**Hand-over note after the visit to the car maker**

The customer builds 1:10 touring cars and electric buggies. They need a low-profile digital steering servo, because a standard-height one no longer fits under their upper deck. They expect to take 20,000 a year.

**Fit**
- The chassis opening is 41 × 21.5 mm.
- Four fixings sit on 49.5 × 10 mm centres. They use the car's own rubber grommets, 5.6 mm across, with a 1 mm flange under the lugs.
- Height from underside to top of horn: 38 mm at most. Mass: 60 g at most.
- The output must take their other horns: 23-tooth spline, 5.9 mm across, M3 screw.
- We supply a straight horn with 1.5 mm link holes on both sides. The nearest hole is 9 mm or less from the axis, the farthest at least 17 mm.

**Performance at 6 V**
- 0.63 N·m at stall, drawing about 16 W.
- 60° in 0.08 s at running speed.
- A third of the stall torque held indefinitely.
- Free play at the horn no more than 0.5°. Their drivers notice it.

**Control**
- Pulses of 1 to 2 ms every 20 ms steer 45° each way.
- If control is lost, the output must stop mechanically before 100° either way.
- The receiver gives 4.8 to 6 V through a three-way plug, 2.54 mm pitch, supply in the middle. It sits 150 mm away.

**Surroundings**
Carpet and dirt tracks, so fine dust and knocks. No water rating is asked for.

**Price**
Middle of the market. Cost matters, but they won't trade torque or speed for it.

**Our side**
We are a small moulding and gear-cutting shop. Our moulds open straight, without slides. Assembly and soldering are done by hand at the bench.

**Design reasoning**

**What the steering link does to the servo**

The rated stall torque is 0.63 N·m. With the link in a hole 8 mm from the axis, that is 0.63 / 0.008 = 79 N of sideways pull above the case. This pull sizes the shaft and bearings. Holding 0.21 N·m indefinitely sizes the winding. The gears see both, and also the play limit.

**Fitting under 38 mm**

A 17 mm motor, 12 mm long, can lie down or stand up. Standing, it gives a height of 33.8 mm to the top of the horn. Lying, it adds 5 mm and makes 38.8 mm, which is over the limit, and it needs a right-angle gear pair. So it stands at one end, under a 1.3 mm deck with the gears above.

The output takes the other end. Below it hangs the position sensor, and below that lies the control board, 19.2 × 16.6 mm. The lead therefore leaves low at the output end.

**Five stages on three pins**

18,000 rpm must become at least 750°/s, or 125 rpm, so the ratio can be up to 144:1. I choose 131:1, in pairs of 11:30, 12:35, 13:34, 19:39 and 13:40 teeth.

Four stages would save a gear. With the first and last pairs kept, the two middle ones would need about 4:1 each. On 7.05 mm centres at module 0.3 that means 9-tooth pinions, with 0.06 mm of metal between tooth root and a 2 mm pin. Five stages leave 0.5 mm or more.

Gears 1 and 3 share a pin. Gear 4's wheel passes over the output gear with 0.4 mm between them. The far pin stands only 1.1 mm from the motor's axis, so a hood moulded on the deck bridges the motor pinion and carries it.

Pinions under 17 teeth would be undercut. They are shifted outwards by 0.3 or 0.36 module, and their wheels inwards by as much.

**Torque, speed and heat**

The coreless motor has a light copper winding, which reverses quickly. At 2.7 A it gives 8.4 mN·m. Then 8.4 × 131 × 0.72 = 0.79 N·m at the output in good grease. The rated 0.63 N·m needs a train efficiency of only 57%.

Unloaded speed is 18,000 / 131 = 137 rpm, or 820°/s, which leaves 9% for friction. Holding 0.21 N·m takes about 0.7 A, so the winding makes 0.7² × 2 Ω = 1 W. I estimate a rise of 55 K.

**Teeth that get harder towards the output**

Tooth force grows from 5 N at the motor to 0.79 / 0.008 = 99 N at the output gear. The motor pinion and the first two wheels are brass, which cuts quickly. Wheels 3 and 4 are tempered 42CrMo4. The four steel pinions are case-hardened 16MnCr5, since their few teeth meet most often.

Wheels are turned, broached and hobbed. Each steel pinion's teeth run on as a stub, ground to the pitch circle and pressed into a toothed hole in its wheel. The teeth carry the torque and the ground tips centre the wheel. Pressing can close a bore by 0.01 mm, so the bores are honed afterwards, to a play on the pins of 0.015 mm for gears 1 and 2 and 0.01 mm for gears 3 and 4.

The output gear combines rim, two journals, spline and sensor socket. Cutting all that from bar wastes steel and time at 20,000 a year. It is metal injection moulded, then drilled, hobbed, hardened and ground on the journals.

**Gear centres in a plastic case**

An aluminium middle would shed more heat, but its thin walls, ribs and bosses come ready from a mould in plastic. PA6 takes up water: 0.3% growth on 10.6 mm is 0.03 mm, most of the 0.04 mm I allow for the position of a seat. PBT-GF30 hardly swells.

Moulding alone won't hold 0.04 mm either. The seats of pins, bearings and motor are moulded with stock and milled, and two pegs dowel the cover to the deck. Everything draws straight up or down, so no mould needs slides.

**Shaft, bearings and horn**

The ball bearings are 8 × 12 × 3.5 below and 6 × 10 × 3 above, 11.75 mm apart. With the link pulling at the horn's top, square to the arm, the upper one carries 79 × 20.55 / 11.75 + 84 × 4.05 / 11.75 = 167 N against a static rating of 218 N. The lower one carries up to 115 N of 274 N.

The horn is PA6-GF30 moulded over a brass hub that holds the spline. The M3 screw clamps the hub to the shaft's end.

**Feedback and end stops**

A magnetic sensor wouldn't wear, but it needs a magnet in the shaft and a second small board. A 5 kΩ potentiometer under the deck suits the price. An acetal coupling with crushed ribs joins it to the shaft without play.

A 2 mm spring pin in the output gear meets a block in the cover at 90° each way. At 0.79 N·m it presses with 0.79 / 0.0057 = 139 N. Its half circle lies on the side away from gear 4.

**Board and wires**

The board carries a controller, a MOSFET bridge and a current shunt. After 1 s of stall it must cut the current to 0.7 A, because the motor's winding can't bear a lasting stall. The firmware is separate work.

The inner wires are long enough to solder with the board swung out of the case, then fold into loops. A rubber grommet, trapped between middle body and bottom cover, grips the lead.

**Bench order and service**

1. Press pins and lower bearing into the deck, then screw the potentiometer and motor under it.
2. Drop in gears 1 and 2, the output gear, then gears 4 and 3, and grease them.
3. Lower the cover with its bearing over shaft and pins.
4. Solder the wires, seat board and grommet, and close the bottom.
5. Drive four long screws from below into the gear cover, then fit label and horn.

The same four screws open the case for service; to reach the gears, the horn comes off first. Gears are replaced as pressed pairs, picked again to suit the case.

**Check against the brief**

- Opening 41 × 21.5 mm: met when seated, at 40.5 × 21 mm. The 1 mm grommet flanges keep the 0.8 mm coves under the lugs off its edge. The lead's grommet makes the case about 41.8 mm long low down, so the servo goes in tilted, lead end first. To be tested in the car.
- Fixings, spline, horn screw and plug: met, with 5.6 mm seats on 49.5 × 10 mm centres, 23 teeth at 5.9 mm, M3, and three ways at 2.54 mm, supply in the middle.
- Height: met, 33.8 mm.
- Mass: not shown. Bought parts of 23 g, gears of 15 g, a case of 12 g and 8 g of horn, board and lead make about 58 g, too near the 60 g limit for an estimate. Samples must be weighed, and the output gear's rim lightened if they are over.
- Link holes: met, at 8, 13.8 and 19.6 mm on both sides; the limits are 9 and 17 mm.
- Stall torque: met cold by calculation, 0.79 N·m in good grease. With the winding 55 K warmer it is about 0.66 N·m, too close to 0.63 to rest on an estimated efficiency, which has to be measured.
- Stall power: met, 6 V × 2.7 A = 16 W.
- 60° in 0.08 s: to be tested, since friction may use up the 9%.
- Holding a third of stall: to be tested for heat.
- Steering 45° each way: the mechanism allows it; to be tested with firmware, also at 4.8 V.
- Stop before 100°: the block stands at 90°, but its strength isn't proven. At full speed the rotor carries about 0.13 J, which 139 N would need 0.9 mm to absorb. Pin, block and teeth must be worked out for this harder blow; then a full-speed hit is to be tested.
- Free play 0.5°: missed. Tooth backlash alone gives 0.54°, of which the last mesh gives 0.04 / 8 rad = 0.29°. I estimate that the pins add 0.15° and the bearings 0.12°, which makes 0.8° in all. With twice the play on the pins it would be 0.9 to 1°, hence the honed bores. Tighter teeth would bind at the seats' position limits. So before release each wheel must be picked by tooth thickness to suit its case, which halves the backlash, and the bearings must be fitted closer. Teeth and pins then take 0.27 + 0.15 = 0.42°, which leaves only 0.08° for the bearings. The steps of tooth thickness, the way to gauge a case and a journal size that still slips through every bearing have to be worked out, and the play is to be measured on samples. Neither change is in the model yet: it still has unpicked wheels and the looser fit in the bearings.
- Lead: met, about 190 mm outside the case for a distance of 150 mm.
- Dust and knocks: there are lips and shielded bearings, but no shaft seal, and nothing in the gear train gives way in a crash. The customer must be asked whether the steering has a servo saver; without one, the horn needs it. To be tested.
- Price: not costed.

Two more weak spots remain. At 0.79 N·m with the link in the inner hole and square to the arm, the upper bearing sees about 210 N of its 218 N. Steered 45°, the same torque pulls 1.4 times as hard and can overload it, with about 281 N. Each millimetre by which the link's joint stands above the horn adds 8 N, so a tall ball joint there overloads it. Before release the upper bearing must give way to one with a higher static rating, in a pocket to suit. The second wheel is brass against a hard pinion, with 12 N on a 1.2 mm face, and its wear is to be tested.

design.py (build123d, millimetres) builds the pieces and their assembly, and ends with product, the parts list, where each made piece names the folder of its shop programs. Its other words: bodies: what moves as one, the first standing still; joins: how the copies of a body hold; joints: a tree, each at 0 in the pose drawn; stops: copies that meet at the end of a range; couples: gears, screws, belts and cables; cables: drawn only; order: each copy with the way it comes from, and how far; show: about six seconds of the product at work; stands: false if it is held, hung or bolted down; mounted: what a wall, door or bench holds; part_of: the larger machine; yearly: how many are made in a year; spec: the ratings, loads, sizes and flows of such a product; drives: what moves each axis; tools: tool points with their payload; tolerances: datums, sizes and fits that matter, by piece. Part 1 of 2:

FILE: design.py
"""Low-profile digital steering servo: coreless motor, five metal spur stages, two ball bearings, potentiometer feedback."""

from math import acos, asin, atan2, copysign, cos, degrees, dist, pi, radians, sin, tan
from typing import NamedTuple

from build123d import *


# ---- Case. Its three parts share one origin, the middle of the underside.
CASE_L, CASE_W, CASE_H = 40.5, 21, 26.5
CORNER_R = 1.3
WALL, INSIDE_R = 1.2, 0.3
DRAFT = 0.6
LOW_SEAM, HIGH_SEAM = 3.2, 14.3
SEAM_BEVEL = 0.2
BODY_INSET = 0.1  # the gear cover overhangs the middle body
LIP_PLAY = 0.05
SCREW_X, SCREW_Y = 18, 8.2
SCREW_D, SCREW_L = 2, 18
SCREW_HEAD_D, SCREW_HEAD_H, SCREW_POINT = 3.4, 1, 0.8
SCREW_CLEAR, SCREW_PILOT, SCREW_PILOT_TOP = 2.2, 1.8, 20.8
SCREW_BOSS_R = 2
PEGS = [(-11, -7.7), (2.5, 7.7)]  # they dowel the gear cover to the deck, in a hole and a slot
PEG_D, PEG_L, PEG_PLAY, PEG_SLOT, PEG_POST_D = 2, 1.2, 0.02, 0.3, 2.4

# ---- Gear cover
FAR_SHOULDER_Z, FAR_SLOPE_FOOT, FAR_SLOPE_TOP = 23.3, -16.7, -14
NEAR_SHOULDER_Z, NEAR_SLOPE_FOOT = 22.2, 14.9
EDGE_R = 0.4
LUG_SPAN, LUG_Z, LUG_T, LUG_CORNER_R, LUG_COVE_R = 54.4, 16.4, 2.5, 1, 0.8
MOUNT_X, MOUNT_Y, MOUNT_D, MOUNT_THROAT = 49.5, 10, 5.6, 3.3  # standard servo bay, for grommets
RIB_W, RIB_H, RIB_TIP_H = 1.9, 0.6, 0.3
TURRET_R, TURRET_DRAFT, TURRET_EDGE_R = 7.8, 3, 0.6
COLLAR_D, COLLAR_H = 13, 1.1
FAR_BUMP_D, SIDE_BUMP_D, BUMP_H, BUMP_EDGE_R = 4, 3.4, 0.5, 0.25
FOOT_R = 0.4  # the blend round collar and turret
LABEL_X, LABEL_Y, LABEL_STEP_Y = (-13.3, 10), (-9.4, 1.2), -2.9
LABEL_MARGIN, LABEL_T, LABEL_PLAY = 0.9, 0.15, 0.1
TURRET_ROOM_R, SHAFT_HOLE_D = 6.9, 7.8
SEAT_WALL = 0.9  # round each gear pin
STOP_X, STOP_Y, STOP_Z = (-4.1, -0.4), (5.25, 7.1), 19.7  # each stop block, from the output's axis
STOP_RIB_T, STOP_SEAT_PLAY = 0.9, 0.07

# ---- Middle body
DECK_Z, DECK_TOP = 13, HIGH_SEAM
DECK_HAUNCH, DECK_LIP_H, DECK_LIP_PLAY = 0.4, 0.6, 0.1
HOOD_D, HOOD_FLAT, HOOD_DRAFT = 7.6, 1.25, 3  # bridges the motor pinion and carries the far pin
HOOD_ROOM_D, HOOD_ROOF_Z, HOOD_TOP = 4.7, 16.6, 17.6
CRADLE_T, CRADLE_X, CRADLE_Z, CRADLE_PLAY = 1, -6.3, 8, 0.15  # curved wall round the motor
RIB_T, BOARD_RIB_X, BOARD_RIB_Y = 0.7, (0, 14.2), 7.6
CUP_FLOOR, SEAT_FLOOR = 0.8, 0.8  # under the lower bearing and under the centre pin

# ---- Bottom cover
FLOOR, MOTOR_FLOOR = 1, 0.8  # thinner under the motor
BOTTOM_INSET, BOTTOM_DRAFT, BOTTOM_EDGE_R = 0.2, 3, 0.9
NOTCH_R, NOTCH_H = 2.1, 1.15  # room for the screw heads
LIP_T, LIP_H, LIP_GAP = 0.8, 0.8, 6  # the gap passes the motor
POST_L, POST_Y = 1.6, 7.3  # under the board's far corners
PAD_L, PAD_W, PAD_X, PAD_T = 15.5, 13.5, 6.8, 0.2


# ---- Gear train
class Gear(NamedTuple):
    module: float
    teeth: int
    shift: float
    z: float  # underside of the teeth
    width: float
    bore: float
    backlash: float = 0.02  # by which its teeth are thinned

    @property
    def pitch_r(self):
        return self.module * self.teeth / 2

    @property
    def tip_r(self):
        return self.pitch_r + self.module * (1 + self.shift)

    @property
    def root_r(self):
        return self.tip_r - 2.25 * self.module

    @property
    def top(self):
        return self.z + self.width


FINE, COARSE, SHIFT, MOTOR_SHIFT = 0.3, 0.4, 0.3, 0.36  # modules, and the profile shifts of the small pinions
PRESSURE_ANGLE, FAST_BACKLASH = 20, 0.03  # the fast stages' play hardly reaches the output
PIN_D, CENTRE_PIN_D = 2, 2.5  # the centre pin carries the last mesh, 79 N
FAST_PLAY, SLOW_PLAY = 0.015, 0.01  # on the pins; pressing a wheel on closes a bore by 0.01 at most, so it is honed afterwards
MOTOR_SHAFT_D = 1.5
MOTOR_PINION = Gear(FINE, 11, MOTOR_SHIFT, 14.5, 1.8, MOTOR_SHAFT_D, FAST_BACKLASH)
WHEEL_1 = Gear(FINE, 30, -MOTOR_SHIFT, 15.2, 1, 3.2, FAST_BACKLASH)
PINION_1 = Gear(FINE, 12, SHIFT, WHEEL_1.top, 3.2, PIN_D + FAST_PLAY, FAST_BACKLASH)
WHEEL_2 = Gear(FINE, 35, -SHIFT, 17.9, 1.2, 3.5, FAST_BACKLASH)
HAT_D, HAT_Z, HAT_T, HAT_ROOM_D = 6.6, 19.4, 1.1, 4.3  # wheel 2 has a raised hub, over the far pin's boss
PINION_2 = Gear(FINE, 13, SHIFT, HAT_Z + HAT_T, 3.2, PIN_D + FAST_PLAY)
PINION_3 = Gear(FINE, 19, 0, 19.45, 2.65, PIN_D + SLOW_PLAY)
WHEEL_3 = Gear(FINE, 34, -SHIFT, PINION_3.top, 1.5, 5.1)
PINION_4 = Gear(COARSE, 13, SHIFT, 15.1, 4.6, CENTRE_PIN_D + SLOW_PLAY)
WHEEL_4 = Gear(FINE, 39, 0, PINION_4.top, 2.1, 4.65)
OUTPUT_WHEEL = Gear(COARSE, 40, -SHIFT, 15.3, 4, 0)
# Each pinion's teeth run on as a stub, cut down to the pitch circle, which is pressed into the broached hole of its wheel.
STUB_PROUD, STUB_PRESS, STUB_CHAMFER = 0.1, 0.015, 0.3  # its plain end stands out of the wheel and takes the thrust
END_PLAY, EDGE_BREAK, LEAD_IN, MOUTH_FLARE, PIN_LEAD_IN = 0.2, 0.1, 0.3, 0.15, 0.15

# ---- Axes. The far and the side pin stand under the cover's two bumps, the motor under the hood of the far pin.
OUTPUT = (10.5, 0)
FAR = (-11.4, 0)
SIDE_ANGLE = 32


def polar(centre, radius, angle):
    return centre[0] + radius * cos(radians(angle)), centre[1] + radius * sin(radians(angle))


def bearing_to(a, b):
    return degrees(atan2(b[1] - a[1], b[0] - a[0]))


def centre_pin_place():
    """Where gear 4 meshes with both gear 3 and the output gear."""
    to_gear_4, to_output = PINION_3.pitch_r + WHEEL_4.pitch_r, dist(SIDE, OUTPUT)
    last = PINION_4.pitch_r + OUTPUT_WHEEL.pitch_r
    corner = degrees(acos((to_gear_4**2 + to_output**2 - last**2) / (2 * to_gear_4 * to_output)))
    return polar(SIDE, to_gear_4, bearing_to(SIDE, OUTPUT) - corner)


SIDE = polar(FAR, PINION_1.pitch_r + WHEEL_2.pitch_r, SIDE_ANGLE)
CENTRE = centre_pin_place()
FIRST_CENTRES = MOTOR_PINION.pitch_r + WHEEL_1.pitch_r
MOTOR_ANGLE = degrees(asin(SIDE[1] / FIRST_CENTRES))  # from the motor, on the centre line, to the side pin
MOTOR_AT = polar(SIDE, -FIRST_CENTRES, MOTOR_ANGLE)
FAR_PIN_L, SIDE_PIN_L, CENTRE_PIN_L = 9, 13, 13
PIN_TOP, CENTRE_PIN_TOP = 26.1, 25.3
FAR_PIN_Z, SIDE_PIN_Z, CENTRE_PIN_Z = PIN_TOP - FAR_PIN_L, PIN_TOP - SIDE_PIN_L, CENTRE_PIN_TOP - CENTRE_PIN_L
PIN_PRESS, PIN_SLIP = 0.02, 0.01  # the pins are tight in the deck and a push fit in the cover
HORN_ANGLE, TRAVEL = -67, 90

# ---- Output shaft
# Each bearing is pressed into the case by its outer ring, and the shaft slips through both.
# At stall the lower one carries 80 to 115 N of its static 274, the upper one 85 to 170 N of 218 (link in the outer to inner hole).
LOWER_BEARING, LOWER_BEARING_Z = (8, 12, 3.5), 11.5  # MR128: bore, outside, width
UPPER_BEARING, UPPER_BEARING_Z = (6, 10, 3), 23.5  # MR106
LOWER_BEARING_TOP, UPPER_BEARING_TOP = LOWER_BEARING_Z + LOWER_BEARING[2], UPPER_BEARING_Z + UPPER_BEARING[2]
RING_SPLIT, RING_GAP = 0.35, 0.06  # the inner ring's share of a bearing's section
BEARING_PRESS, BEARING_SLIP = 0.03, 0.01
RELIEF_D, RELIEF_H = 10.4, 0.2  # clears the lower bearing's inner ring
LOWER_SHOULDER_D, SHOULDER_D, SHOULDER_Z = 9.2, 7, UPPER_BEARING_Z - END_PLAY
SHAFT_FOOT = 11.7
SPLINE_TEETH, SPLINE_D, SPLINE_ROOT_D, SPLINE_PLAY = 23, 5.9, 5.3, 0.02
SHAFT_TOP, SHAFT_TIP_D, SHAFT_TIP_H = 31.3, 5.2, 0.4
HORN_THREAD, HORN_THREAD_L, HORN_DRILL_D, HORN_DRILL_L = 3, 4.5, 2.5, 6
SOCKET_L, SOCKET_W, SOCKET_TOP = 5.6, 4, 18.3  # takes the potentiometer's coupling, with room for its gate mark
COUPLING_L, COUPLING_H, COUPLING_R, COUPLING_BORE_R, COUPLING_PLAY = 4.6, 2.5, 1.4, 0.5, 0.1
CRUSH_RIB_R, CRUSH_RIB_PITCH, CRUSH = 0.25, 1.4, 0.05  # they take the play out of the feedback
STOP_PIN_D, STOP_PIN_BORE, STOP_PIN_L, STOP_PIN_PROUD, STOP_PIN_R = 2, 1.1, 6, 2.7, 5.7  # ISO 8748, as fitted

# ---- Horn
HORN_L, HORN_W, HORN_T, HORN_TOP, HORN_EDGE_R = 46.5, 11.4, 2.6, 33.8, 0.25
HORN_HOLE_D, HORN_HOLE_RADII = 1.5, (8, 13.8, 19.6)
HORN_Z = HORN_TOP - HORN_T
HUB_D, HUB_Z, HUB_RING_D, HUB_SINK_D = 10.8, 28.1, 7.1, 6.1
HUB_KNURL_D, HUB_KNURL_H, HUB_HOLE_D = 8, 1.6, 3.2
HUB_BORE_D, HUB_SPLINE_L = 5.4, 2.9
HORN_SCREW_HEAD_D, HORN_SCREW_RIM, HORN_SCREW_L = 5.6, 0.2, 6  # DIN 965
HORN_SCREW_Z = HORN_TOP - (HUB_SINK_D - HORN_SCREW_HEAD_D) / 2  # top of its cone

# ---- Motor
MOTOR_D, MOTOR_L, MOTOR_KNURL_D, MOTOR_EDGE = 17, 12, 1.58, 0.5  # a winding, can and knurl made to order
MOTOR_NOSE_D, MOTOR_NOSE_H, MOTOR_NOSE_PLAY = 5, 1, 0.02
MOTOR_SCREW_D, MOTOR_SCREW_L, MOTOR_SCREW_R, MOTOR_SCREW_CLEAR, MOTOR_THREAD_L = 1.6, 3, 6, 1.8, 2.5
MOTOR_TAB_ANGLE, MOTOR_TAB_L, MOTOR_TAB_Z, MOTOR_WIRE_D = 30, 1.2, 1.7, 0.9
BASKET_D, BASKET_T, BASKET_FLOOR, BASKET_Z = 15.6, 0.5, 0.8, (-10.2, -3)  # the winding, below the front face
AIR_GAP, ROTOR_END = 0.15, -11.3

# ---- Potentiometer
CUP_Z = LOWER_BEARING_Z - RELIEF_H - CUP_FLOOR
POT_Z = CUP_Z - 0.2  # its face stands clear of the bearing's cup: it seats on its ears
POT_W, POT_H, POT_BUSH_D, POT_BUSH_H = 9.2, 4, 4.4, 1
POT_SHAFT_D, POT_SHAFT_TOP, POT_SHAFT_DEPTH, POT_FLATS, POT_FLAT_L = 3, 17.9, 3, 2, 2.6
POT_EAR_Y, POT_EAR_Z, POT_EAR_W, POT_EAR_T, POT_BOSS_D = 7.5, 7.1, 3, 0.8, 3.4
POT_SCREW_D, POT_SCREW_L, POT_PILOT_D, POT_PILOT_L = 1.7, 5, 1.5, 4.8
POT_TAB_PITCH, POT_TAB_L, POT_TAB_Z, POT_WIRE_D = 2.5, 1.5, 6.7, 0.7

# ---- Board and its wire pads
BOARD_X, BOARD_W, BOARD_T, BOARD_PLAY = (-1.4, 17.8), 16.6, 0.8, 0.15
LEAD_PADS = [(14.8, y) for y in (-2, 0, 2)]  # ground, supply, signal
MOTOR_PADS = [(0.1, y) for y in (-1.1, 1.1)]
POT_PADS = [(x, 6.5) for x in (-0.1, 1.3, 2.7)]  # ground, wiper, 3.3 V
# The inner wires are long enough to be soldered with the board swung out of the case; then they fold into loops.
MOTOR_LOOP_X, MOTOR_LOOP_R = 3, 2.7  # under the board, 17 long
POT_LOOP_X, POT_LOOP_PITCH, POT_LOOP_Y, POT_LOOP_R = 1.2, 0.9, -5, 2.15  # between motor and potentiometer, 28 to 35 long

# ---- Lead, grommet and plug
WIRE_D, LEAD_Z = 1.3, 4.9
GROMMET_W, GROMMET_H, GROMMET_LIP = 5.6, 3.4, 0.8
GROMMET_IN, GROMMET_OUT = 0.8, 1.6
GROMMET_SQUEEZE = 0.2  # a side: closing the case squeezes its neck onto the lead
PLUG_L, PLUG_W, PLUG_T, PLUG_PITCH, PLUG_FAN = 14, 7.9, 2.6, 2.54, 6  # three-way receiver plug
CONTACT_L, CONTACT_W, CONTACT_X, CONTACT_PIN = 10, 1.6, 3, 0.64
COIL_R, COIL_TOP, COIL_FOOT, COIL_EIGHTHS = 7.5, 5.3, 0.7, 27  # the 200 mm lead lies coiled behind the case
COIL = [(COIL_R, 45, COIL_TOP - (COIL_TOP - COIL_FOOT) * (k + 1) / COIL_EIGHTHS) for k in range(COIL_EIGHTHS)]
LEAD_RUN = ((5.3, 100, LEAD_Z), (15.5, 0, COIL_TOP), *COIL, (6, -40, 1))  # radius or length, degrees turned, height at the end

SCREWS = [(sx * SCREW_X, sy * SCREW_Y) for sx in (-1, 1) for sy in (-1, 1)]
MOTOR_SCREWS = [polar(MOTOR_AT, MOTOR_SCREW_R, MOTOR_ANGLE + a) for a in (-90, 90)]
POT_SCREWS = [(OUTPUT[0], s * POT_EAR_Y) for s in (-1, 1)]
BODY_L, BODY_W = CASE_L - 2 * BODY_INSET, CASE_W - 2 * BODY_INSET
BOTTOM_L, BOTTOM_W = CASE_L - 2 * BOTTOM_INSET, CASE_W - 2 * BOTTOM_INSET
MOUTH_L, MOUTH_W = BOTTOM_L - 2 * FLOOR, BOTTOM_W - 2 * FLOOR  # inside, at the low seam
ON_BASE = (Align.CENTER, Align.CENTER, Align.MIN)


# ---- Sketches
def corner_plan(radius):
    """The case's four corners, each out to a radius round its screw."""
    reach = 4
    with BuildSketch(mode=Mode.PRIVATE) as plan:
        with GridLocations(2 * SCREW_X + reach, 2 * SCREW_Y + reach, 2, 2):
            RectangleRounded(reach + 2 * radius, reach + 2 * radius, radius)
    return plan.sketch


def room_plan(length, width, boss_r):
    """The inside of the case: a rectangle less the screw bosses."""
    with BuildSketch(mode=Mode.PRIVATE) as plan:
        Rectangle(length, width)
        add(corner_plan(boss_r), mode=Mode.SUBTRACT)
    return plan.sketch


def cover_side(inset):
    """What lies above the cover's side outline; with an inset, above its ceiling."""
    lean = inset * tan(radians(22.5))
    end, sky = CASE_L / 2 + 2, CASE_H + 5
    with BuildSketch(Plane.XZ, mode=Mode.PRIVATE) as side:
        Polygon(
            (-end, FAR_SHOULDER_Z - inset),
            (FAR_SLOPE_FOOT + lean, FAR_SHOULDER_Z - inset),
            (FAR_SLOPE_TOP + lean, CASE_H - inset),
            (OUTPUT[0] - lean, CASE_H - inset),
            (NEAR_SLOPE_FOOT - lean, NEAR_SHOULDER_Z - inset),
            (end, NEAR_SHOULDER_Z - inset),
            (end, sky),
            (-end, sky),
            align=None,
        )
    return side.sketch


def label_plan(grow=0.0):
    """The label keeps clear of the far bump and the collar."""
    with BuildSketch(mode=Mode.PRIVATE) as plan:
        (x0, x1), (y0, y1) = LABEL_X, LABEL_Y
        Polygon((x0, y0), (x1, y0), (x1, y1), (FAR[0], y1), (FAR[0], LABEL_STEP_Y), (x0, LABEL_STEP_Y), align=None)
        with Locations(FAR):
            Circle(FAR_BUMP_D / 2 + LABEL_MARGIN, mode=Mode.SUBTRACT)
        with Locations(OUTPUT):
            Circle(COLLAR_D / 2 + LABEL_MARGIN, mode=Mode.SUBTRACT)
        fillet([v for v in plan.vertices() if abs(v.X - FAR[0]) > 0.1], 0.6)
        if grow:
            offset(amount=grow)
    return plan.sketch


def teeth_plan(gear):
    """Involute teeth; the first points along +x."""
    alpha = radians(PRESSURE_ANGLE)
    base_r = gear.pitch_r * cos(alpha)
    thickness = gear.module * (pi / 2 + 2 * gear.shift * tan(alpha)) - gear.backlash

    def half_angle(r):
        roll = acos(min(base_r / r, 1))
        return degrees(thickness / (2 * gear.pitch_r) + tan(alpha) - alpha - tan(roll) + roll)

    start_r = max(base_r, gear.root_r)
    radii = [start_r + (gear.tip_r - start_r) * k for k in (0, 0.15, 0.4, 0.7, 1)]
    step = 360 / gear.teeth
    with BuildSketch(mode=Mode.PRIVATE) as plan:
        with BuildLine():
            for k in range(gear.teeth):
                rise, fall = ([polar((0, 0), r, k * step + s * half_angle(r)) for r in radii] for s in (-1, 1))
                foot, heel, next_foot = (polar((0, 0), gear.root_r, n * step + s * half_angle(start_r)) for n, s in ((k, -1), (k, 1), (k + 1, -1)))
                if start_r > gear.root_r:
                    Line(foot, rise[0])
                    Line(fall[0], heel)
                Spline(rise)
                RadiusArc(rise[-1], fall[-1], -gear.tip_r)
                Spline(fall)
                RadiusArc(heel, next_foot, -gear.root_r)
        make_face()
    return plan.sketch


def hole_plan(gear, mate):
    """A wheel's drilled and broached hole: a slot for each stub tooth of the pinion that it is pressed onto."""
    with BuildSketch(mode=Mode.PRIVATE) as plan:
        add(teeth_plan(mate._replace(backlash=0)))
        Circle(mate.pitch_r - STUB_PRESS / 2, mode=Mode.INTERSECT)
        Circle(gear.bore / 2)
    return plan.sketch


def spline_corners(play=0.0):
    """The serration's outline: straight flanks, with a land at tip and root."""
    step = 360 / SPLINE_TEETH
    tooth = ((SPLINE_ROOT_D, -0.4), (SPLINE_D, -0.1), (SPLINE_D, 0.1), (SPLINE_ROOT_D, 0.4))
    return [polar((0, 0), d / 2 + play, (k + part) * step) for k in range(SPLINE_TEETH) for d, part in tooth]


def half_section(corners, base=0.0):
    """Half of a round piece's section, from (diameter, height) corners; base is the height of its origin."""
    with BuildSketch(Plane.XZ, mode=Mode.PRIVATE) as half:
        with BuildLine():
            Polyline([(d / 2, z - base) for d, z in corners], close=True)
        make_face()
    return half.sketch


def drafted(plan, z_from, z_to, angle=DRAFT):
    """A plan extruded between two heights. It narrows towards z_to; with a negative angle it widens."""
    start = Plane((0, 0, z_from), z_dir=(0, 0, z_to - z_from))
    with BuildPart(mode=Mode.PRIVATE) as prism:
        for face in plan.faces():
            solid = Solid.extrude(Pos(0, 0, z_from) * face, (0, 0, z_to - z_from))
            add(solid.draft(solid.faces().filter_by(Plane.XY, reverse=True), start, angle))
    return prism.part


def strip(x0, x1, y0, y1):
    return Pos((x0 + x1) / 2, (y0 + y1) / 2) * Face(Wire.make_rect(abs(x1 - x0), abs(y1 - y0)))


def disc(place, d):
    return Pos(*place) * Face(Wire.make_circle(d / 2))


def rounded_plan(length, width, radius):
    with BuildSketch(mode=Mode.PRIVATE) as plan:
        RectangleRounded(length, width, radius)
    return plan.sketch


# ---- Case
COVER_SEATS = (  # place, diameter, mouth, floor
    (FAR, PIN_D + PIN_SLIP, PINION_2.top + END_PLAY, PIN_TOP + END_PLAY),
    (SIDE, PIN_D + PIN_SLIP, WHEEL_3.top + STUB_PROUD + END_PLAY, PIN_TOP + END_PLAY),
    (CENTRE, CENTRE_PIN_D + PIN_SLIP, WHEEL_4.top + STUB_PROUD + END_PLAY, CENTRE_PIN_TOP + END_PLAY),
)
DECK_SEATS = (  # the side pin's seat runs through the deck
    (FAR, PIN_D - PIN_PRESS, HAT_Z - STUB_PROUD, FAR_PIN_Z),
    (SIDE, PIN_D - PIN_PRESS, WHEEL_1.z - STUB_PROUD, DECK_Z),
    (CENTRE, CENTRE_PIN_D - PIN_PRESS, PINION_4.z, CENTRE_PIN_Z),
)
COVER_POCKET = (OUTPUT, UPPER_BEARING[1] - BEARING_PRESS, SHOULDER_Z, UPPER_BEARING_TOP)
DECK_POCKET = (OUTPUT, LOWER_BEARING[1] - BEARING_PRESS, LOWER_BEARING_TOP, LOWER_BEARING_Z)


def seat_room(place, d, mouth, floor, stock, lead_in=PIN_LEAD_IN):
    """A flat-bottomed seat with a flared mouth; stock is what the mould leaves a side for boring it"""
    way, flare = copysign(1, floor - mouth), d + 2 * min(lead_in, MOUTH_FLARE)
    corners = [(0, mouth), (flare, mouth), (d, mouth + way * lead_in), (d, floor), (0, floor)]
    if stock:
        corners[2:4] = [(d - 2 * stock, mouth + way * lead_in * (1 + stock / MOUTH_FLARE)), (d - 2 * stock, floor)]
    with BuildPart(mode=Mode.PRIVATE) as room:
        revolve(half_section(corners), Axis.Z)
    return Pos(*place) * room.part


def blended_boss(place, d, height, edge_r, foot_r):
    """A low round boss on the cover's top, with a rounded edge and a blend at its foot."""
    foot, top, sunk = d / 2, d / 2 - height * tan(radians(TURRET_DRAFT)), CASE_H - LABEL_T
    with BuildPart(mode=Mode.PRIVATE) as boss:
        with BuildSketch(Plane.XZ) as half:
            Polygon((0, sunk), (foot + foot_r, sunk), (foot + foot_r, CASE_H), (foot, CASE_H), (top, CASE_H + height), (0, CASE_H + height), align=None)
            fillet(half.vertices().sort_by_distance((top, CASE_H + height))[0], edge_r)
            fillet(half.vertices().sort_by_distance((foot, CASE_H))[0], foot_r)
        revolve(axis=Axis.Z)
    return Pos(*place) * boss.part


def lug_rib():
    """The low wedge on the lug at the output's end; it runs into the wall with a cove."""
    root, tip, lug_top = CASE_L / 2 - 0.1, LUG_SPAN / 2 - 0.1, LUG_Z + LUG_T
    sunk, crest = LUG_Z + 1, lug_top + RIB_H + 2 * LUG_COVE_R
    with BuildPart(mode=Mode.PRIVATE) as rib:
        with BuildSketch(Plane.XZ) as side:
            Polygon((root - 0.5, sunk), (tip, sunk), (tip, lug_top + RIB_TIP_H), (root, lug_top + RIB_H), (root, crest), (root - 0.5, crest), align=None)
            fillet(side.vertices().sort_by_distance((root, lug_top + RIB_H))[0], LUG_COVE_R)
            fillet(side.vertices().sort_by_distance((tip, lug_top + RIB_TIP_H))[0], RIB_TIP_H)
        extrude(amount=RIB_W / 2, both=True)
    return rib.part


def cover_skin():
    """The gear cover's outside, drafted both ways from the lugs' underside."""
    lug_top = LUG_Z + LUG_T
    with BuildPart() as skin:
        plan = rounded_plan(CASE_L, CASE_W + 0.04, CORNER_R)  # the sides are trimmed to size with the lugs
        add([drafted(plan, LUG_Z, CASE_H), drafted(plan, LUG_Z, HIGH_SEAM)])
        extrude(cover_side(0), CASE_W, both=True, mode=Mode.SUBTRACT)
        crown = [e for e in skin.edges() if e.bounding_box().min.Z > NEAR_SHOULDER_Z - 0.01]
        fillet([e for e in crown if abs(e.center().Y) > 1 or abs(e.center().X) > CASE_L / 2 - 1], EDGE_R)
        # lugs: a plate with coves at its root, trimmed flush with the sides
        with Locations((0, 0, LUG_Z)):
            Box(2 * LUG_SPAN, 2 * CASE_W, LUG_T, align=ON_BASE)
        level = skin.edges().filter_by_position(Axis.Z, LUG_Z, lug_top)
        fillet([e for e in level if abs(e.center().X) < CASE_L and abs(e.center().Y) < CASE_W - 1 and e.bounding_box().size.Z < 0.01], LUG_COVE_R)
        outline = rounded_plan(LUG_SPAN, CASE_W, LUG_CORNER_R)
        add(drafted(outline, LUG_Z, CASE_H + 1) + drafted(outline, LUG_Z, 0), mode=Mode.INTERSECT)
        # turret, collar, and the bumps over the pin seats
        turret = drafted(disc(OUTPUT, 2 * TURRET_R), NEAR_SHOULDER_Z - 0.1, CASE_H, TURRET_DRAFT).solid()
        add(turret.fillet(TURRET_EDGE_R, turret.edges().group_by(Axis.Z)[-1]))
        round_turret = [e for e in skin.edges() if e.geom_type != GeomType.LINE and dist(tuple(e.center())[:2], OUTPUT) < TURRET_R]
        fillet([e for e in round_turret if e.bounding_box().min.Z < NEAR_SHOULDER_Z + 0.01], FOOT_R)
        add(blended_boss(OUTPUT, COLLAR_D, COLLAR_H, EDGE_R, FOOT_R))
        for place, d in ((FAR, FAR_BUMP_D), (SIDE, SIDE_BUMP_D)):
            add(blended_boss(place, d, BUMP_H, BUMP_EDGE_R, BUMP_EDGE_R))
        extrude(Pos(0, 0, CASE_H) * label_plan(LABEL_PLAY), LABEL_T, dir=(0, 0, -1), mode=Mode.SUBTRACT)
        # lug ribs and mounting slots
        with PolarLocations(0, 2):
            add(lug_rib())
        with BuildSketch() as slots:
            with GridLocations(MOUNT_X, MOUNT_Y, 2, 2):
                Circle(MOUNT_D / 2)
            with GridLocations(LUG_SPAN, MOUNT_Y, 2, 2):
                Rectangle(LUG_SPAN - MOUNT_X, MOUNT_THROAT)
        add(drafted(slots.sketch, LUG_Z - LUG_COVE_R, lug_top + RIB_H, -DRAFT), mode=Mode.SUBTRACT)
    return skin.part


def cover_room():
    """The gear room, with its bosses and stop blocks"""
    pocket_r = UPPER_BEARING[1] / 2
    (back, front), (inner, outer) = STOP_X, STOP_Y
    with BuildSketch() as stops:  # a buttress that cups the pin, tied to the wall by two ribs
        add(strip(back, front, inner, outer))
        for x in (back, -STOP_PIN_D / 2 - STOP_RIB_T):
            add(strip(x, x + STOP_RIB_T, inner, CASE_W / 2))
        with Locations((0, STOP_PIN_R)):
            Circle((STOP_PIN_D + STOP_SEAT_PLAY) / 2, mode=Mode.SUBTRACT)
        mirror(about=Plane.XZ)
    with BuildPart() as room:
        add(drafted(room_plan(CASE_L - 2 * WALL, CASE_W - 2 * WALL, SCREW_BOSS_R), HIGH_SEAM, CASE_H))
        extrude(cover_side(WALL), CASE_W, both=True, mode=Mode.SUBTRACT)
        fillet([e for e in room.edges() if e.bounding_box().min.Z > NEAR_SHOULDER_Z - WALL - 0.01], INSIDE_R)
        add(drafted(disc(OUTPUT, 2 * (pocket_r + WALL)), SHOULDER_Z, CASE_H, -DRAFT), mode=Mode.SUBTRACT)  # bearing boss
        add(drafted(disc(OUTPUT, 2 * TURRET_ROOM_R), OUTPUT_WHEEL.top, SHOULDER_Z))  # the stop pin's track
        add(drafted(Pos(*OUTPUT) * stops.sketch, STOP_Z, CASE_H, -DRAFT), mode=Mode.SUBTRACT)
        for place, d, mouth, _ in COVER_SEATS:  # thrust bosses
            add(drafted(disc(place, d + 2 * SEAT_WALL), mouth, CASE_H, -DRAFT), mode=Mode.SUBTRACT)
        for x, y in PEGS:  # posts on the side walls
            post = disc((x, y), PEG_POST_D) + strip(x - STOP_RIB_T / 2, x + STOP_RIB_T / 2, y, copysign(CASE_W / 2, y))
            add(drafted(post, HIGH_SEAM, CASE_H, -DRAFT), mode=Mode.SUBTRACT)
    return room.part


def gear_cover(stock):
    """With stock, the moulding before its seats and pegs are cut to size."""
    peg_d, peg_end = PEG_D + 2 * stock, HIGH_SEAM - PEG_L
    peg = [(0, HIGH_SEAM), (peg_d, HIGH_SEAM), (peg_d, peg_end + LEAD_IN + stock), (PEG_D - 2 * LEAD_IN, peg_end), (0, peg_end)]
    with BuildPart() as cover:
        add(cover_skin())
        add(cover_room(), mode=Mode.SUBTRACT)
        add(seat_room(*COVER_POCKET, stock, LEAD_IN), mode=Mode.SUBTRACT)  # for the upper bearing
        with Locations((*OUTPUT, SHOULDER_Z)):
            Cylinder(SHAFT_HOLE_D / 2, CASE_H, align=ON_BASE, mode=Mode.SUBTRACT)
        for pin_seat in COVER_SEATS:
            add(seat_room(*pin_seat, stock), mode=Mode.SUBTRACT)
        for place in PEGS:
            revolve(Pos(*place) * half_section(peg), Axis((*place, 0), (0, 0, 1)))
        for place in SCREWS:  # pilots for the case screws
            add(drafted(disc(place, SCREW_PILOT), HIGH_SEAM, SCREW_PILOT_TOP), mode=Mode.SUBTRACT)
    return cover.part


def make_gear_cover():
    return gear_cover(0)


def hood():
    """A bridge over the motor pinion, open towards gear 1"""
    with BuildSketch() as plan:
        Circle(HOOD_D / 2)
        split(bisect_by=Plane.YZ.offset(HOOD_FLAT), keep=Keep.BOTTOM)
    return Location((*MOTOR_AT, 0), MOTOR_ANGLE) * drafted(plan.sketch, DECK_TOP, HOOD_TOP, HOOD_DRAFT)


def body_room():
    """The room under the deck, with the motor's cradle, the bearing's cup, the potentiometer's bosses and the board's ribs"""
    cradle_r, side = MOTOR_D / 2 + CRADLE_PLAY, BODY_W / 2
    with BuildSketch() as cradle:
        with Locations(MOTOR_AT):
            Circle(cradle_r + CRADLE_T)
        add(strip(-CASE_L, CRADLE_X, -side - 1, side + 1), mode=Mode.SUBTRACT)
        add(strip(CRADLE_X, CRADLE_X + CRADLE_T, -side, side))
    with BuildSketch() as bosses:  # they also tie the cup to the side walls
        with GridLocations(0, 2 * side, 1, 2):
            SlotCenterToCenter(2 * (side - POT_EAR_Y), POT_BOSS_D, rotation=90)
    with BuildPart() as room:
        add(drafted(room_plan(MOUTH_L, MOUTH_W, SCREW_BOSS_R), LOW_SEAM, DECK_Z))
        chamfer(room.edges().group_by(Axis.Z)[-1], DECK_HAUNCH)
        add(drafted(cradle.sketch, DECK_Z, CRADLE_Z), mode=Mode.SUBTRACT)
        add(drafted(disc(CENTRE, CENTRE_PIN_D + 2 * SEAT_WALL), DECK_Z, CENTRE_PIN_Z - SEAT_FLOOR), mode=Mode.SUBTRACT)
        add(drafted(disc(MOTOR_AT, 2 * cradle_r) & strip(CRADLE_X - 1, 0, -side, side), DECK_Z, LOW_SEAM, -DRAFT))
        add(drafted(disc(OUTPUT, LOWER_BEARING[1] + 2 * WALL), DECK_Z, CUP_Z), mode=Mode.SUBTRACT)
        add(drafted(Pos(*OUTPUT) * bosses.sketch, DECK_Z, POT_EAR_Z), mode=Mode.SUBTRACT)
        for x in BOARD_RIB_X:
            for s in (-1, 1):
                rib = strip(x - RIB_T / 2, x + RIB_T / 2, s * BOARD_RIB_Y, s * side)
                add(drafted(rib, LOW_SEAM + BOARD_T + BOARD_PLAY, DECK_Z, -DRAFT), mode=Mode.SUBTRACT)
    return room.part


def deck_lips():
    """They stand inside the gear cover's walls and shut the seam against dust; the pegs locate the cover"""
    x, y = CASE_L / 2 - WALL - DECK_LIP_PLAY, CASE_W / 2 - WALL - DECK_LIP_PLAY
    long, short = (reach - SCREW_BOSS_R - DECK_LIP_PLAY for reach in (SCREW_X, SCREW_Y))
    with BuildSketch(mode=Mode.PRIVATE) as plan:
        for s in (-1, 1):
            add([strip(-long, long, s * (y - LIP_T), s * y), strip(s * (x - LIP_T), s * x, -short, short)])
        with Locations(*PEGS):
            Rectangle(2 * PEG_D, 2 * PEG_D, mode=Mode.SUBTRACT)
    return drafted(plan.sketch, DECK_TOP, DECK_TOP + DECK_LIP_H, HOOD_DRAFT)


def middle_body(stock):
    """With stock, the moulding before its seats are cut to size."""
    with BuildPart() as body:
        add(drafted(rounded_plan(BODY_L, BODY_W, CORNER_R), HIGH_SEAM, LOW_SEAM))
        chamfer(body.edges().group_by(Axis.Z)[0], SEAM_BEVEL)
        # lips, the rim of the bearing's cup, hood and gear bosses
        add(deck_lips())
        add(drafted(disc(OUTPUT, LOWER_BEARING[1] + 2 * WALL), DECK_TOP, LOWER_BEARING_TOP))
        add(hood())
        for (place, d, mouth, _), foot in zip(DECK_SEATS, (HOOD_TOP, DECK_TOP, DECK_TOP)):
            add(drafted(disc(place, d + 2 * SEAT_WALL), foot, mouth))
        add(body_room(), mode=Mode.SUBTRACT)
        # seats of the pins, the lower bearing and the cover's pegs
        for pin_seat in DECK_SEATS:
            add(seat_room(*pin_seat, stock), mode=Mode.SUBTRACT)
        add(seat_room(*DECK_POCKET, stock, LEAD_IN), mode=Mode.SUBTRACT)
        with BuildSketch(Plane.XY.offset(DECK_TOP)):
            peg_hole = PEG_D + PEG_PLAY - 2 * stock
            with Locations(PEGS[0]):
                Circle(peg_hole / 2)
            with Locations(PEGS[1]):
                SlotCenterToCenter(PEG_SLOT, peg_hole, rotation=bearing_to(*PEGS))
        extrude(amount=DECK_Z - DECK_TOP, mode=Mode.SUBTRACT)
        # seats and screw holes of motor and potentiometer
        with Locations((*MOTOR_AT, DECK_Z)):
            Cylinder((MOTOR_NOSE_D + MOTOR_NOSE_PLAY) / 2 - stock, DECK_TOP - DECK_Z, align=ON_BASE, mode=Mode.SUBTRACT)
        add(drafted(disc(MOTOR_AT, HOOD_ROOM_D), DECK_TOP, HOOD_ROOF_Z), mode=Mode.SUBTRACT)
        with Locations(*[(*p, DECK_Z) for p in MOTOR_SCREWS]):
            Cylinder(MOTOR_SCREW_CLEAR / 2, DECK_TOP - DECK_Z, align=ON_BASE, mode=Mode.SUBTRACT)
        with Locations((*OUTPUT, LOWER_BEARING_Z)):
            CounterBoreHole((POT_BUSH_D + LIP_PLAY) / 2, RELIEF_D / 2, RELIEF_H, LOWER_BEARING_Z - CUP_Z)
        for place in POT_SCREWS:
            add(drafted(disc(place, POT_PILOT_D), POT_EAR_Z, POT_EAR_Z + POT_PILOT_L), mode=Mode.SUBTRACT)
        for place in SCREWS:
            add(drafted(disc(place, SCREW_CLEAR), HIGH_SEAM, LOW_SEAM, -DRAFT), mode=Mode.SUBTRACT)
        notch = strip(MOUTH_L / 2 - 1, CASE_L, -GROMMET_W / 2, GROMMET_W / 2)  # for the grommet
        add(drafted(notch, LOW_SEAM + GROMMET_H, LOW_SEAM, -DRAFT), mode=Mode.SUBTRACT)
    return body.part


def make_middle_body():
    return middle_body(0)


def make_bottom_cover():
    lip_y, lip_x = MOUTH_W / 2 - LIP_PLAY, SCREW_X - SCREW_BOSS_R - LIP_PLAY
    stop_x = BOARD_X[0] - BOARD_PLAY
    with BuildPart() as cover:
        add(drafted(rounded_plan(BOTTOM_L, BOTTOM_W, CORNER_R), LOW_SEAM, 0, BOTTOM_DRAFT))
        fillet(cover.edges().group_by(Axis.Z)[0], BOTTOM_EDGE_R)
        chamfer(cover.edges().group_by(Axis.Z)[-1], SEAM_BEVEL)
        add(drafted(corner_plan(NOTCH_R), 0, NOTCH_H, BOTTOM_DRAFT), mode=Mode.SUBTRACT)
        tray = drafted(room_plan(MOUTH_L, 2 * (lip_y - LIP_T), NOTCH_R + LIP_T), LOW_SEAM, FLOOR).solid()
        add(tray.fillet(INSIDE_R, tray.edges().group_by(Axis.Z)[0]), mode=Mode.SUBTRACT)
        add(drafted(disc(MOTOR_AT, MOTOR_D + 2 * CRADLE_PLAY), MOTOR_FLOOR, LOW_SEAM, -DRAFT), mode=Mode.SUBTRACT)  # room for the motor
        for s in (-1, 1):  # lips that locate it, and posts that carry and stop the board
            for x0, x1 in ((-lip_x, MOTOR_AT[0] - LIP_GAP / 2), (MOTOR_AT[0] + LIP_GAP / 2, lip_x)):
                add(drafted(strip(x0, x1, s * (lip_y - LIP_T), s * lip_y), LOW_SEAM, LOW_SEAM + LIP_H, HOOD_DRAFT))
            add(drafted(strip(stop_x - LIP_T, stop_x + POST_L, s * POST_Y, s * lip_y), LOW_SEAM, FLOOR, -DRAFT))
            add(drafted(strip(stop_x - LIP_T, stop_x, s * POST_Y, s * (lip_y - LIP_T / 2)), LOW_SEAM, LOW_SEAM + LIP_H, HOOD_DRAFT))
        with Locations(*[(*p, LOW_SEAM) for p in SCREWS]):
            Hole(SCREW_CLEAR / 2)
    return cover.part


def make_label():
    with BuildPart() as label:
        extrude(label_plan(), LABEL_T, dir=(0, 0, 1))
    return label.part


def make_insulating_pad():
    with BuildPart() as pad:
        extrude(rounded_plan(PAD_L, PAD_W, 1), PAD_T)
    return pad.part


def make_grommet():
    """Its axis, z, runs out through the wall; y is up in the servo"""
    neck = BODY_L / 2 - MOUTH_L / 2
    with BuildPart() as grommet:
        with BuildSketch():
            Rectangle(GROMMET_W + 2 * GROMMET_SQUEEZE, GROMMET_H + 2 * GROMMET_SQUEEZE)
        extrude(amount=neck)
        for z, length in ((0, -GROMMET_IN), (neck, GROMMET_OUT)):
            with BuildSketch(Plane.XY.offset(z)) as flange:
                Rectangle(GROMMET_W + 2 * GROMMET_LIP, GROMMET_H + 2 * GROMMET_LIP)
                fillet(flange.vertices(), 0.6)
            extrude(amount=length)
        fillet(grommet.edges().group_by(Axis.Z)[-1], 0.5)
        with BuildSketch(Plane.XY.offset(-GROMMET_IN)):
            SlotOverall(3 * WIRE_D, WIRE_D)
        extrude(amount=GROMMET_IN + neck + GROMMET_OUT, mode=Mode.SUBTRACT)
    return grommet.part


# ---- Gears
def wheel(gear, mate):
    """A toothed disc with a splined hole; the origin is on its underside."""
    with BuildPart() as part:
        extrude(teeth_plan(gear), gear.width, dir=(0, 0, 1))
        extrude(hole_plan(gear, mate), gear.width, dir=(0, 0, 1), mode=Mode.SUBTRACT)
    return part.part


def pinion(gear, seat_l):
    """Whole teeth from z = 0 up, and below them the stub that is pressed into its wheel."""
    stub_d, whole_d, end = 2 * gear.pitch_r, 3 * gear.tip_r, -seat_l - STUB_PROUD
    blank = [(0, end), (2 * (gear.root_r - EDGE_BREAK / 2), end), (stub_d, end + STUB_CHAMFER), (stub_d, 0), (whole_d, 0), (whole_d, gear.width), (0, gear.width)]
    with BuildPart() as part:
        extrude(Pos(0, 0, end) * teeth_plan(gear), gear.width - end, dir=(0, 0, 1))
        revolve(half_section(blank), Axis.Z, mode=Mode.INTERSECT)
        with Locations(Plane((0, 0, end), z_dir=(0, 0, -1))):
            CounterSinkHole(gear.bore / 2, gear.bore / 2 + EDGE_BREAK, counter_sink_angle=90)
    return part.part


def make_motor_pinion():
    gear = MOTOR_PINION
    with BuildPart() as part:
        extrude(teeth_plan(gear), gear.width, dir=(0, 0, 1))
        with Locations((0, 0, gear.width)):
            CounterSinkHole(gear.bore / 2, gear.bore / 2 + EDGE_BREAK, counter_sink_angle=90)
    return part.part


def make_wheel_1():
    return wheel(WHEEL_1, PINION_1)


def make_wheel_2():
    """Its raised hub leaves room for the far pin's boss; the origin is on the rim's underside."""
    gear = WHEEL_2
    height = HAT_Z + HAT_T - gear.z
    with BuildPart() as part:
        extrude(teeth_plan(gear), gear.width, dir=(0, 0, 1))
        Cylinder(HAT_D / 2, height, align=ON_BASE)
        Cylinder(HAT_ROOM_D / 2, height - HAT_T, align=ON_BASE, mode=Mode.SUBTRACT)
        extrude(hole_plan(gear, PINION_2), height, dir=(0, 0, 1), mode=Mode.SUBTRACT)
    return part.part


def make_wheel_3():
    return wheel(WHEEL_3, PINION_3)


def make_wheel_4():
    return wheel(WHEEL_4, PINION_4)


def make_pinion_1():
    return pinion(PINION_1, WHEEL_1.width)


def make_pinion_2():
    return pinion(PINION_2, HAT_T)


def make_pinion_3():
    return pinion(PINION_3, WHEEL_3.width)


def make_pinion_4():
    return pinion(PINION_4, WHEEL_4.width)


LOWER_JOURNAL_D, JOURNAL_D, JOURNAL_TOP = LOWER_BEARING[0] - BEARING_SLIP, UPPER_BEARING[0] - BEARING_SLIP, UPPER_BEARING_TOP + 0.5


def output_shaft(rim, stock=0.0):
    """Journals, spline and socket, with a rim of the given plan; stock is what is left a side for grinding the journals."""
    lower, upper, gear = LOWER_JOURNAL_D + 2 * stock, JOURNAL_D + 2 * stock, OUTPUT_WHEEL
    outline = [
        (0, SHAFT_TOP),
        (SHAFT_TIP_D, SHAFT_TOP),
        (SHAFT_TIP_D, JOURNAL_TOP),
        (SPLINE_D, JOURNAL_TOP),
        (upper, JOURNAL_TOP - LEAD_IN),
        (upper, SHOULDER_Z),
        (SHOULDER_D, SHOULDER_Z),
        (SHOULDER_D, gear.z),
        (LOWER_SHOULDER_D, gear.z),
        (LOWER_SHOULDER_D, LOWER_BEARING_TOP),
        (lower, LOWER_BEARING_TOP),
        (lower, SHAFT_FOOT + LEAD_IN),
        (LOWER_JOURNAL_D - 2 * MOUTH_FLARE, SHAFT_FOOT),
        (0, SHAFT_FOOT),
    ]
    with BuildPart() as shaft:
        revolve(half_section(outline, SHAFT_FOOT), Axis.Z)
        extrude(Pos(0, 0, gear.z - SHAFT_FOOT) * rim, gear.width, dir=(0, 0, 1))
        with BuildSketch(Plane.XY.offset(JOURNAL_TOP - SHAFT_FOOT)):
            Polygon(*spline_corners(), align=None)
        extrude(amount=SHAFT_TOP - SHAFT_TIP_H - JOURNAL_TOP)
        with BuildSketch():
            SlotOverall(SOCKET_L, SOCKET_W)
        extrude(amount=SOCKET_TOP - SHAFT_FOOT, mode=Mode.SUBTRACT)
        chamfer(shaft.faces().sort_by(Axis.Z)[0].inner_wires()[0].edges(), 2 * EDGE_BREAK)
    return shaft.part


def make_output_gear():
    """Gear, journals and spline in one piece. The origin is at its foot; the stop pin lies towards +x."""
    with BuildPart() as part:
        add(output_shaft(teeth_plan(OUTPUT_WHEEL)))
        with Locations((STOP_PIN_R, 0, OUTPUT_WHEEL.top - SHAFT_FOOT)):
            Hole(STOP_PIN_D / 2)
        with Locations((0, 0, SHAFT_TOP - SHAFT_FOOT)):
            Hole(HORN_THREAD / 2, HORN_THREAD_L)
            Hole(HORN_DRILL_D / 2, HORN_DRILL_L)
    return part.part


def make_coupling():
    """It keys the potentiometer's flatted shaft to the output gear; ribs on both faces of each wall are crushed to fit"""
    with BuildPart() as coupling:
        with BuildSketch():
            RectangleRounded(COUPLING_L, SOCKET_W - 2 * COUPLING_PLAY, COUPLING_R)
            RectangleRounded(POT_SHAFT_D + 2 * COUPLING_PLAY, POT_FLATS + 2 * COUPLING_PLAY, COUPLING_BORE_R, mode=Mode.SUBTRACT)
            for across in (POT_FLATS + 2 * (CRUSH_RIB_R - CRUSH), SOCKET_W - 2 * (CRUSH_RIB_R - CRUSH)):
                with GridLocations(CRUSH_RIB_PITCH, across, 2, 2):
                    Circle(CRUSH_RIB_R)
        extrude(amount=COUPLING_H)
    return coupling.part


# ---- Horn
def make_horn():
    with BuildPart() as horn:
        with BuildSketch(mode=Mode.PRIVATE) as plan:
            SlotOverall(HORN_L, HORN_W)
        add(drafted(plan.sketch, 0, HORN_T, 1))
        fillet(horn.edges().group_by(Axis.Z)[-1], HORN_EDGE_R)
        with Locations(*[(s * r, 0, HORN_T) for r in HORN_HOLE_RADII for s in (-1, 1)]):
            CounterSinkHole(HORN_HOLE_D / 2, HORN_HOLE_D / 2 + EDGE_BREAK, counter_sink_angle=90)
        Cylinder(HUB_RING_D / 2, HORN_T, align=ON_BASE, mode=Mode.SUBTRACT)  # room for the hub, which is moulded in
        Cylinder(HUB_KNURL_D / 2, HUB_KNURL_H, align=ON_BASE, mode=Mode.SUBTRACT)
    return horn.part


HUB_OUTLINE = [  # diameter and height
    (HUB_D - 2 * EDGE_BREAK, HUB_Z),
    (HUB_D, HUB_Z + EDGE_BREAK),
    (HUB_D, HORN_Z),
    (HUB_KNURL_D, HORN_Z),
    (HUB_KNURL_D, HORN_Z + HUB_KNURL_H),
    (HUB_RING_D, HORN_Z + HUB_KNURL_H),
    (HUB_RING_D, HORN_TOP),
]


def make_horn_hub():
    """The origin lies in the horn's underside. The diamond knurl that the horn is moulded over is drawn plain"""
    with BuildPart() as hub:
        revolve(half_section([(0, HUB_Z), *HUB_OUTLINE, (0, HORN_TOP)], HORN_Z), Axis.Z)
        with Locations((0, 0, HORN_T)):
            CounterSinkHole(HUB_HOLE_D / 2, HUB_SINK_D / 2, counter_sink_angle=90)
        with Locations(Plane((0, 0, HUB_Z - HORN_Z), z_dir=(0, 0, -1))):  # splined socket
            CounterSinkHole(HUB_BORE_D / 2, SPLINE_D / 2 + EDGE_BREAK, SHAFT_TOP - HUB_Z, 90)
        with BuildSketch(Plane.XY.offset(HUB_Z - HORN_Z)):
            Polygon(*spline_corners(SPLINE_PLAY), align=None)
        extrude(amount=HUB_SPLINE_L, mode=Mode.SUBTRACT)
    return hub.part


# ---- Board
def make_control_board():
    with BuildPart() as board:
        with BuildSketch():
            add(strip(*BOARD_X, -BOARD_W / 2, BOARD_W / 2))
            add(corner_plan(SCREW_BOSS_R + BOARD_PLAY), mode=Mode.SUBTRACT)
        extrude(amount=BOARD_T)
    return board.part

# ---- Bought parts
def make_motor_can():
    """Can, magnet and end cap; the origin is on the front face"""
    with BuildPart() as can:
        Cylinder(MOTOR_D / 2, MOTOR_L, align=(Align.CENTER, Align.CENTER, Align.MAX))
        chamfer(can.edges().group_by(Axis.Z)[-1], MOTOR_EDGE)
        Cylinder(MOTOR_NOSE_D / 2, MOTOR_NOSE_H, align=ON_BASE)
        chamfer(can.edges().group_by(Axis.Z)[-1], LEAD_IN)
        with Locations((0, 0, MOTOR_TAB_Z - DECK_Z)), PolarLocations(MOTOR_D / 2, 2, -MOTOR_TAB_ANGLE, 4 * MOTOR_TAB_ANGLE):
            Box(2 * MOTOR_TAB_L, 1.2, 0.3)  # solder tabs
        bore, inner, outer = MOTOR_SHAFT_D + 0.06, BASKET_D - 2 * (BASKET_T + AIR_GAP), BASKET_D + 2 * AIR_GAP
        top, floor, magnet = BASKET_Z[1] + AIR_GAP, BASKET_Z[0] - AIR_GAP, BASKET_Z[0] + BASKET_FLOOR + AIR_GAP
        end = ROTOR_END - AIR_GAP
        rotor_room = [(0, MOTOR_NOSE_H), (bore, MOTOR_NOSE_H), (bore, magnet), (inner, magnet), (inner, top), (outer, top), (outer, floor), (bore, floor), (bore, end), (0, end)]
        revolve(half_section(rotor_room), Axis.Z, mode=Mode.SUBTRACT)
        with PolarLocations(MOTOR_SCREW_R, 2, MOTOR_ANGLE + 90):
            Hole(MOTOR_SCREW_D / 2, MOTOR_THREAD_L)
    return can.part


def make_motor_rotor():
    """Shaft and coreless winding; the knurled end is drawn plain, over its crests"""
    shaft, tip, (floor, top) = MOTOR_SHAFT_D, MOTOR_PINION.top - DECK_Z, BASKET_Z
    knurl = [(0, tip), (MOTOR_KNURL_D, tip), (MOTOR_KNURL_D, tip - MOTOR_PINION.width), (shaft, tip - MOTOR_PINION.width)]
    inner, web = BASKET_D - 2 * BASKET_T, floor + BASKET_FLOOR
    with BuildPart() as rotor:
        corners = [*knurl, (shaft, web), (inner, web), (inner, top), (BASKET_D, top), (BASKET_D, floor), (shaft, floor), (shaft, ROTOR_END), (0, ROTOR_END)]
        revolve(half_section(corners), Axis.Z)
        chamfer(rotor.edges().group_by(Axis.Z)[-1], 0.2)
    return rotor.part


def make_potentiometer():
    """The origin is on the face under the deck"""
    with BuildPart() as pot:
        extrude(rounded_plan(POT_W, POT_W, 1), -POT_H)
        with BuildSketch(Plane.XY.offset(POT_EAR_Z - POT_Z)):
            SlotCenterToCenter(2 * POT_EAR_Y, POT_EAR_W, rotation=90)
            with GridLocations(0, 2 * POT_EAR_Y, 1, 2):
                Circle(POT_SCREW_D / 2 + 0.1, mode=Mode.SUBTRACT)
        extrude(amount=-POT_EAR_T)
        Cylinder(POT_BUSH_D / 2, POT_BUSH_H, align=ON_BASE)
        with Locations((-POT_W / 2, 0, POT_TAB_Z - POT_Z)), GridLocations(0, POT_TAB_PITCH, 1, 3):
            Box(2 * POT_TAB_L, 0.9, 0.3)  # solder tabs
        with Locations((0, 0, POT_BUSH_H)):
            Hole(POT_SHAFT_D / 2 + 0.02, POT_BUSH_H + POT_SHAFT_DEPTH)
    return pot.part


def make_potentiometer_shaft():
    flat_z = POT_SHAFT_TOP - POT_FLAT_L - POT_Z
    with BuildPart() as shaft:
        with Locations((0, 0, -POT_SHAFT_DEPTH)):
            Cylinder(POT_SHAFT_D / 2, POT_SHAFT_TOP - POT_Z + POT_SHAFT_DEPTH, align=ON_BASE)
        with Locations((0, 0, flat_z)), GridLocations(0, POT_FLATS + POT_SHAFT_D, 1, 2):
            Box(POT_SHAFT_D, POT_SHAFT_D, POT_SHAFT_TOP, align=ON_BASE, mode=Mode.SUBTRACT)
        chamfer(shaft.edges().group_by(Axis.Z)[-1], LEAD_IN)
    return shaft.part


def bearing_ring(size, inner):
    bore, outside, width = size
    split_d = bore + RING_SPLIT * (outside - bore)
    d0, d1 = (bore, split_d) if inner else (split_d + RING_GAP, outside)
    with BuildPart() as ring:
        Cylinder(d1 / 2, width, align=ON_BASE)
        Hole(d0 / 2)
        seat = ring.faces().filter_by(GeomType.CYLINDER).sort_by(SortBy.AREA)[0 if inner else -1]
        chamfer(seat.edges().filter_by(GeomType.CIRCLE), EDGE_BREAK)
    return ring.part


def pin(d, length, bore=0.0):
    with BuildPart() as part:
        Cylinder(d / 2, length, align=ON_BASE)
        chamfer(part.edges().filter_by(GeomType.CIRCLE), EDGE_BREAK)
        if bore:  # a spring pin's coils are drawn as one wall
            Hole(bore / 2)
    return part.part


def cross_recess(width, depth):
    """Its mouth lies on z = 0."""
    with BuildPart() as recess:
        with Locations((0, 0, -depth)):
            Box(width, width / 4.5, depth, align=ON_BASE)
            Box(width / 4.5, width, depth, align=ON_BASE)
            Box(width / 2.4, width / 2.4, depth, rotation=(0, 0, 45), align=ON_BASE)
            Cone(width / 7, width / 2, depth, align=ON_BASE, mode=Mode.INTERSECT)
    return recess.part


def pan_screw(d, length, head_d, head_h, point):
    with BuildPart() as screw:
        Cylinder(head_d / 2, head_h, align=ON_BASE)
        fillet(screw.edges().group_by(Axis.Z)[-1], 0.45 * head_h)
        revolve(half_section([(0, 0), (d, 0), (d, point - length), (d - 0.8 * point, -length), (0, -length)]), Axis.Z)
        with Locations((0, 0, head_h)):
            add(cross_recess(0.55 * head_d, 0.7 * head_h), mode=Mode.SUBTRACT)
    return screw.part


def make_horn_screw():
    """The origin is at the top of the head's cone."""
    cone, tip = (HORN_SCREW_HEAD_D - HORN_THREAD) / 2, HORN_SCREW_RIM - HORN_SCREW_L
    with BuildPart() as screw:
        head = [(0, HORN_SCREW_RIM), (HORN_SCREW_HEAD_D, HORN_SCREW_RIM), (HORN_SCREW_HEAD_D, 0), (HORN_THREAD, -cone)]
        revolve(half_section([*head, (HORN_THREAD, tip + LEAD_IN), (HORN_THREAD - 2 * LEAD_IN, tip), (0, tip)]), Axis.Z)
        with Locations((0, 0, HORN_SCREW_RIM)):
            add(cross_recess(3.3, 1.7), mode=Mode.SUBTRACT)
    return screw.part


def make_plug_housing():
    """The wires enter at x = 0"""
    with BuildPart() as plug:
        Box(PLUG_L, PLUG_W, PLUG_T, align=(Align.MIN, Align.CENTER, Align.CENTER))
        chamfer(plug.edges().filter_by(Axis.X).group_by(Axis.Z)[0], 0.5)  # keys it in the receiver
        with GridLocations(0, PLUG_PITCH, 1, 3):
            Box(CONTACT_X + CONTACT_L, CONTACT_W, CONTACT_W, align=(Align.MIN, Align.CENTER, Align.CENTER), mode=Mode.SUBTRACT)
            Box(2 * PLUG_L, CONTACT_PIN + 0.3, CONTACT_PIN + 0.3, mode=Mode.SUBTRACT)
            with Locations((PLUG_L / 2, 0, PLUG_T / 2)):  # latch windows
                Box(3, CONTACT_W - 0.2, PLUG_T, mode=Mode.SUBTRACT)
    return plug.part


def make_plug_contact():
    with BuildPart() as contact:
        Box(CONTACT_L, CONTACT_W, CONTACT_W, align=(Align.MIN, Align.CENTER, Align.CENTER))
        with Locations((CONTACT_L, 0, 0)):
            Box(CONTACT_L, CONTACT_PIN, CONTACT_PIN, mode=Mode.SUBTRACT)
    return contact.part


# ---- Placing
def mesh(gear, place, angle, mate, mate_place):
    """The angle at which mate's teeth lie in the gaps of a gear that stands at the given angle."""
    line = bearing_to(place, mate_place)
    return line + 180 + 180 / mate.teeth + (line - angle) * gear.teeth / mate.teeth


def hanging(place, z, angle):
    """Turned over, for the pinions whose wheels are on top."""
    return Location((*place, z), angle) * Rot(180, 0, 0)


def lead_stations():
    """(x, y, z, heading) of the middle wire, from the grommet to the plug."""
    place, heading = (BODY_L / 2 + GROMMET_OUT, 0), 0
    stations = [(*place, LEAD_Z, heading)]
    for size, turn, z in LEAD_RUN:
        inward = heading + copysign(90, turn)
        place = polar(polar(place, size, inward), -size, inward + turn) if turn else polar(place, size, heading)
        heading += turn
        stations.append((*place, z, heading))
    return stations


def on_case(x, y, z, heading, rise=0.0):
    return ["case", [x, y, z], [*polar((0, 0), cos(radians(rise)), heading), sin(radians(rise))]]


LEAD = lead_stations()
PLUG_AT, PLUG_HEADING = polar(LEAD[-1], PLUG_FAN, LEAD[-1][3]), LEAD[-1][3]
BOARD_TOP = LOW_SEAM + BOARD_T


def lead_wire(side, colour):
    """One of the lead's three wires (side: -1, 0 or 1), from its pad to its contact."""
    way = [on_case(*LEAD_PADS[side + 1], BOARD_TOP, -8 * side, 20), on_case(MOUTH_L / 2 - GROMMET_IN, side * WIRE_D, LEAD_Z, 0)]
    way += [on_case(*polar((x, y), side * WIRE_D, heading + 90), z, heading) for x, y, z, heading in LEAD]
    mouth = polar(PLUG_AT, side * PLUG_PITCH, PLUG_HEADING + 90)
    way += [on_case(*polar(mouth, x, PLUG_HEADING), PLUG_T / 2, PLUG_HEADING) for x in (0, CONTACT_X)]
    return {"d": WIRE_D, "finish": f"{colour} plastic", "through": way}


def motor_wire(side, colour):
    """From its tab it loops under the board and comes back to its pad."""
    tab, pad = polar(MOTOR_AT, MOTOR_D / 2 + MOTOR_TAB_L, side * MOTOR_TAB_ANGLE), MOTOR_PADS[side > 0]
    middle = (MOTOR_LOOP_X, pad[1] + side * MOTOR_LOOP_R)
    loop = [on_case(*polar(middle, MOTOR_LOOP_R, side * (90 - turn)), MOTOR_TAB_Z, -side * turn) for turn in (0, 90, 180)]
    way = [on_case(*tab, MOTOR_TAB_Z, side * MOTOR_TAB_ANGLE), *loop, on_case(*pad, LOW_SEAM, 180, 50)]
    return {"d": MOTOR_WIRE_D, "finish": f"{colour} plastic", "through": way}
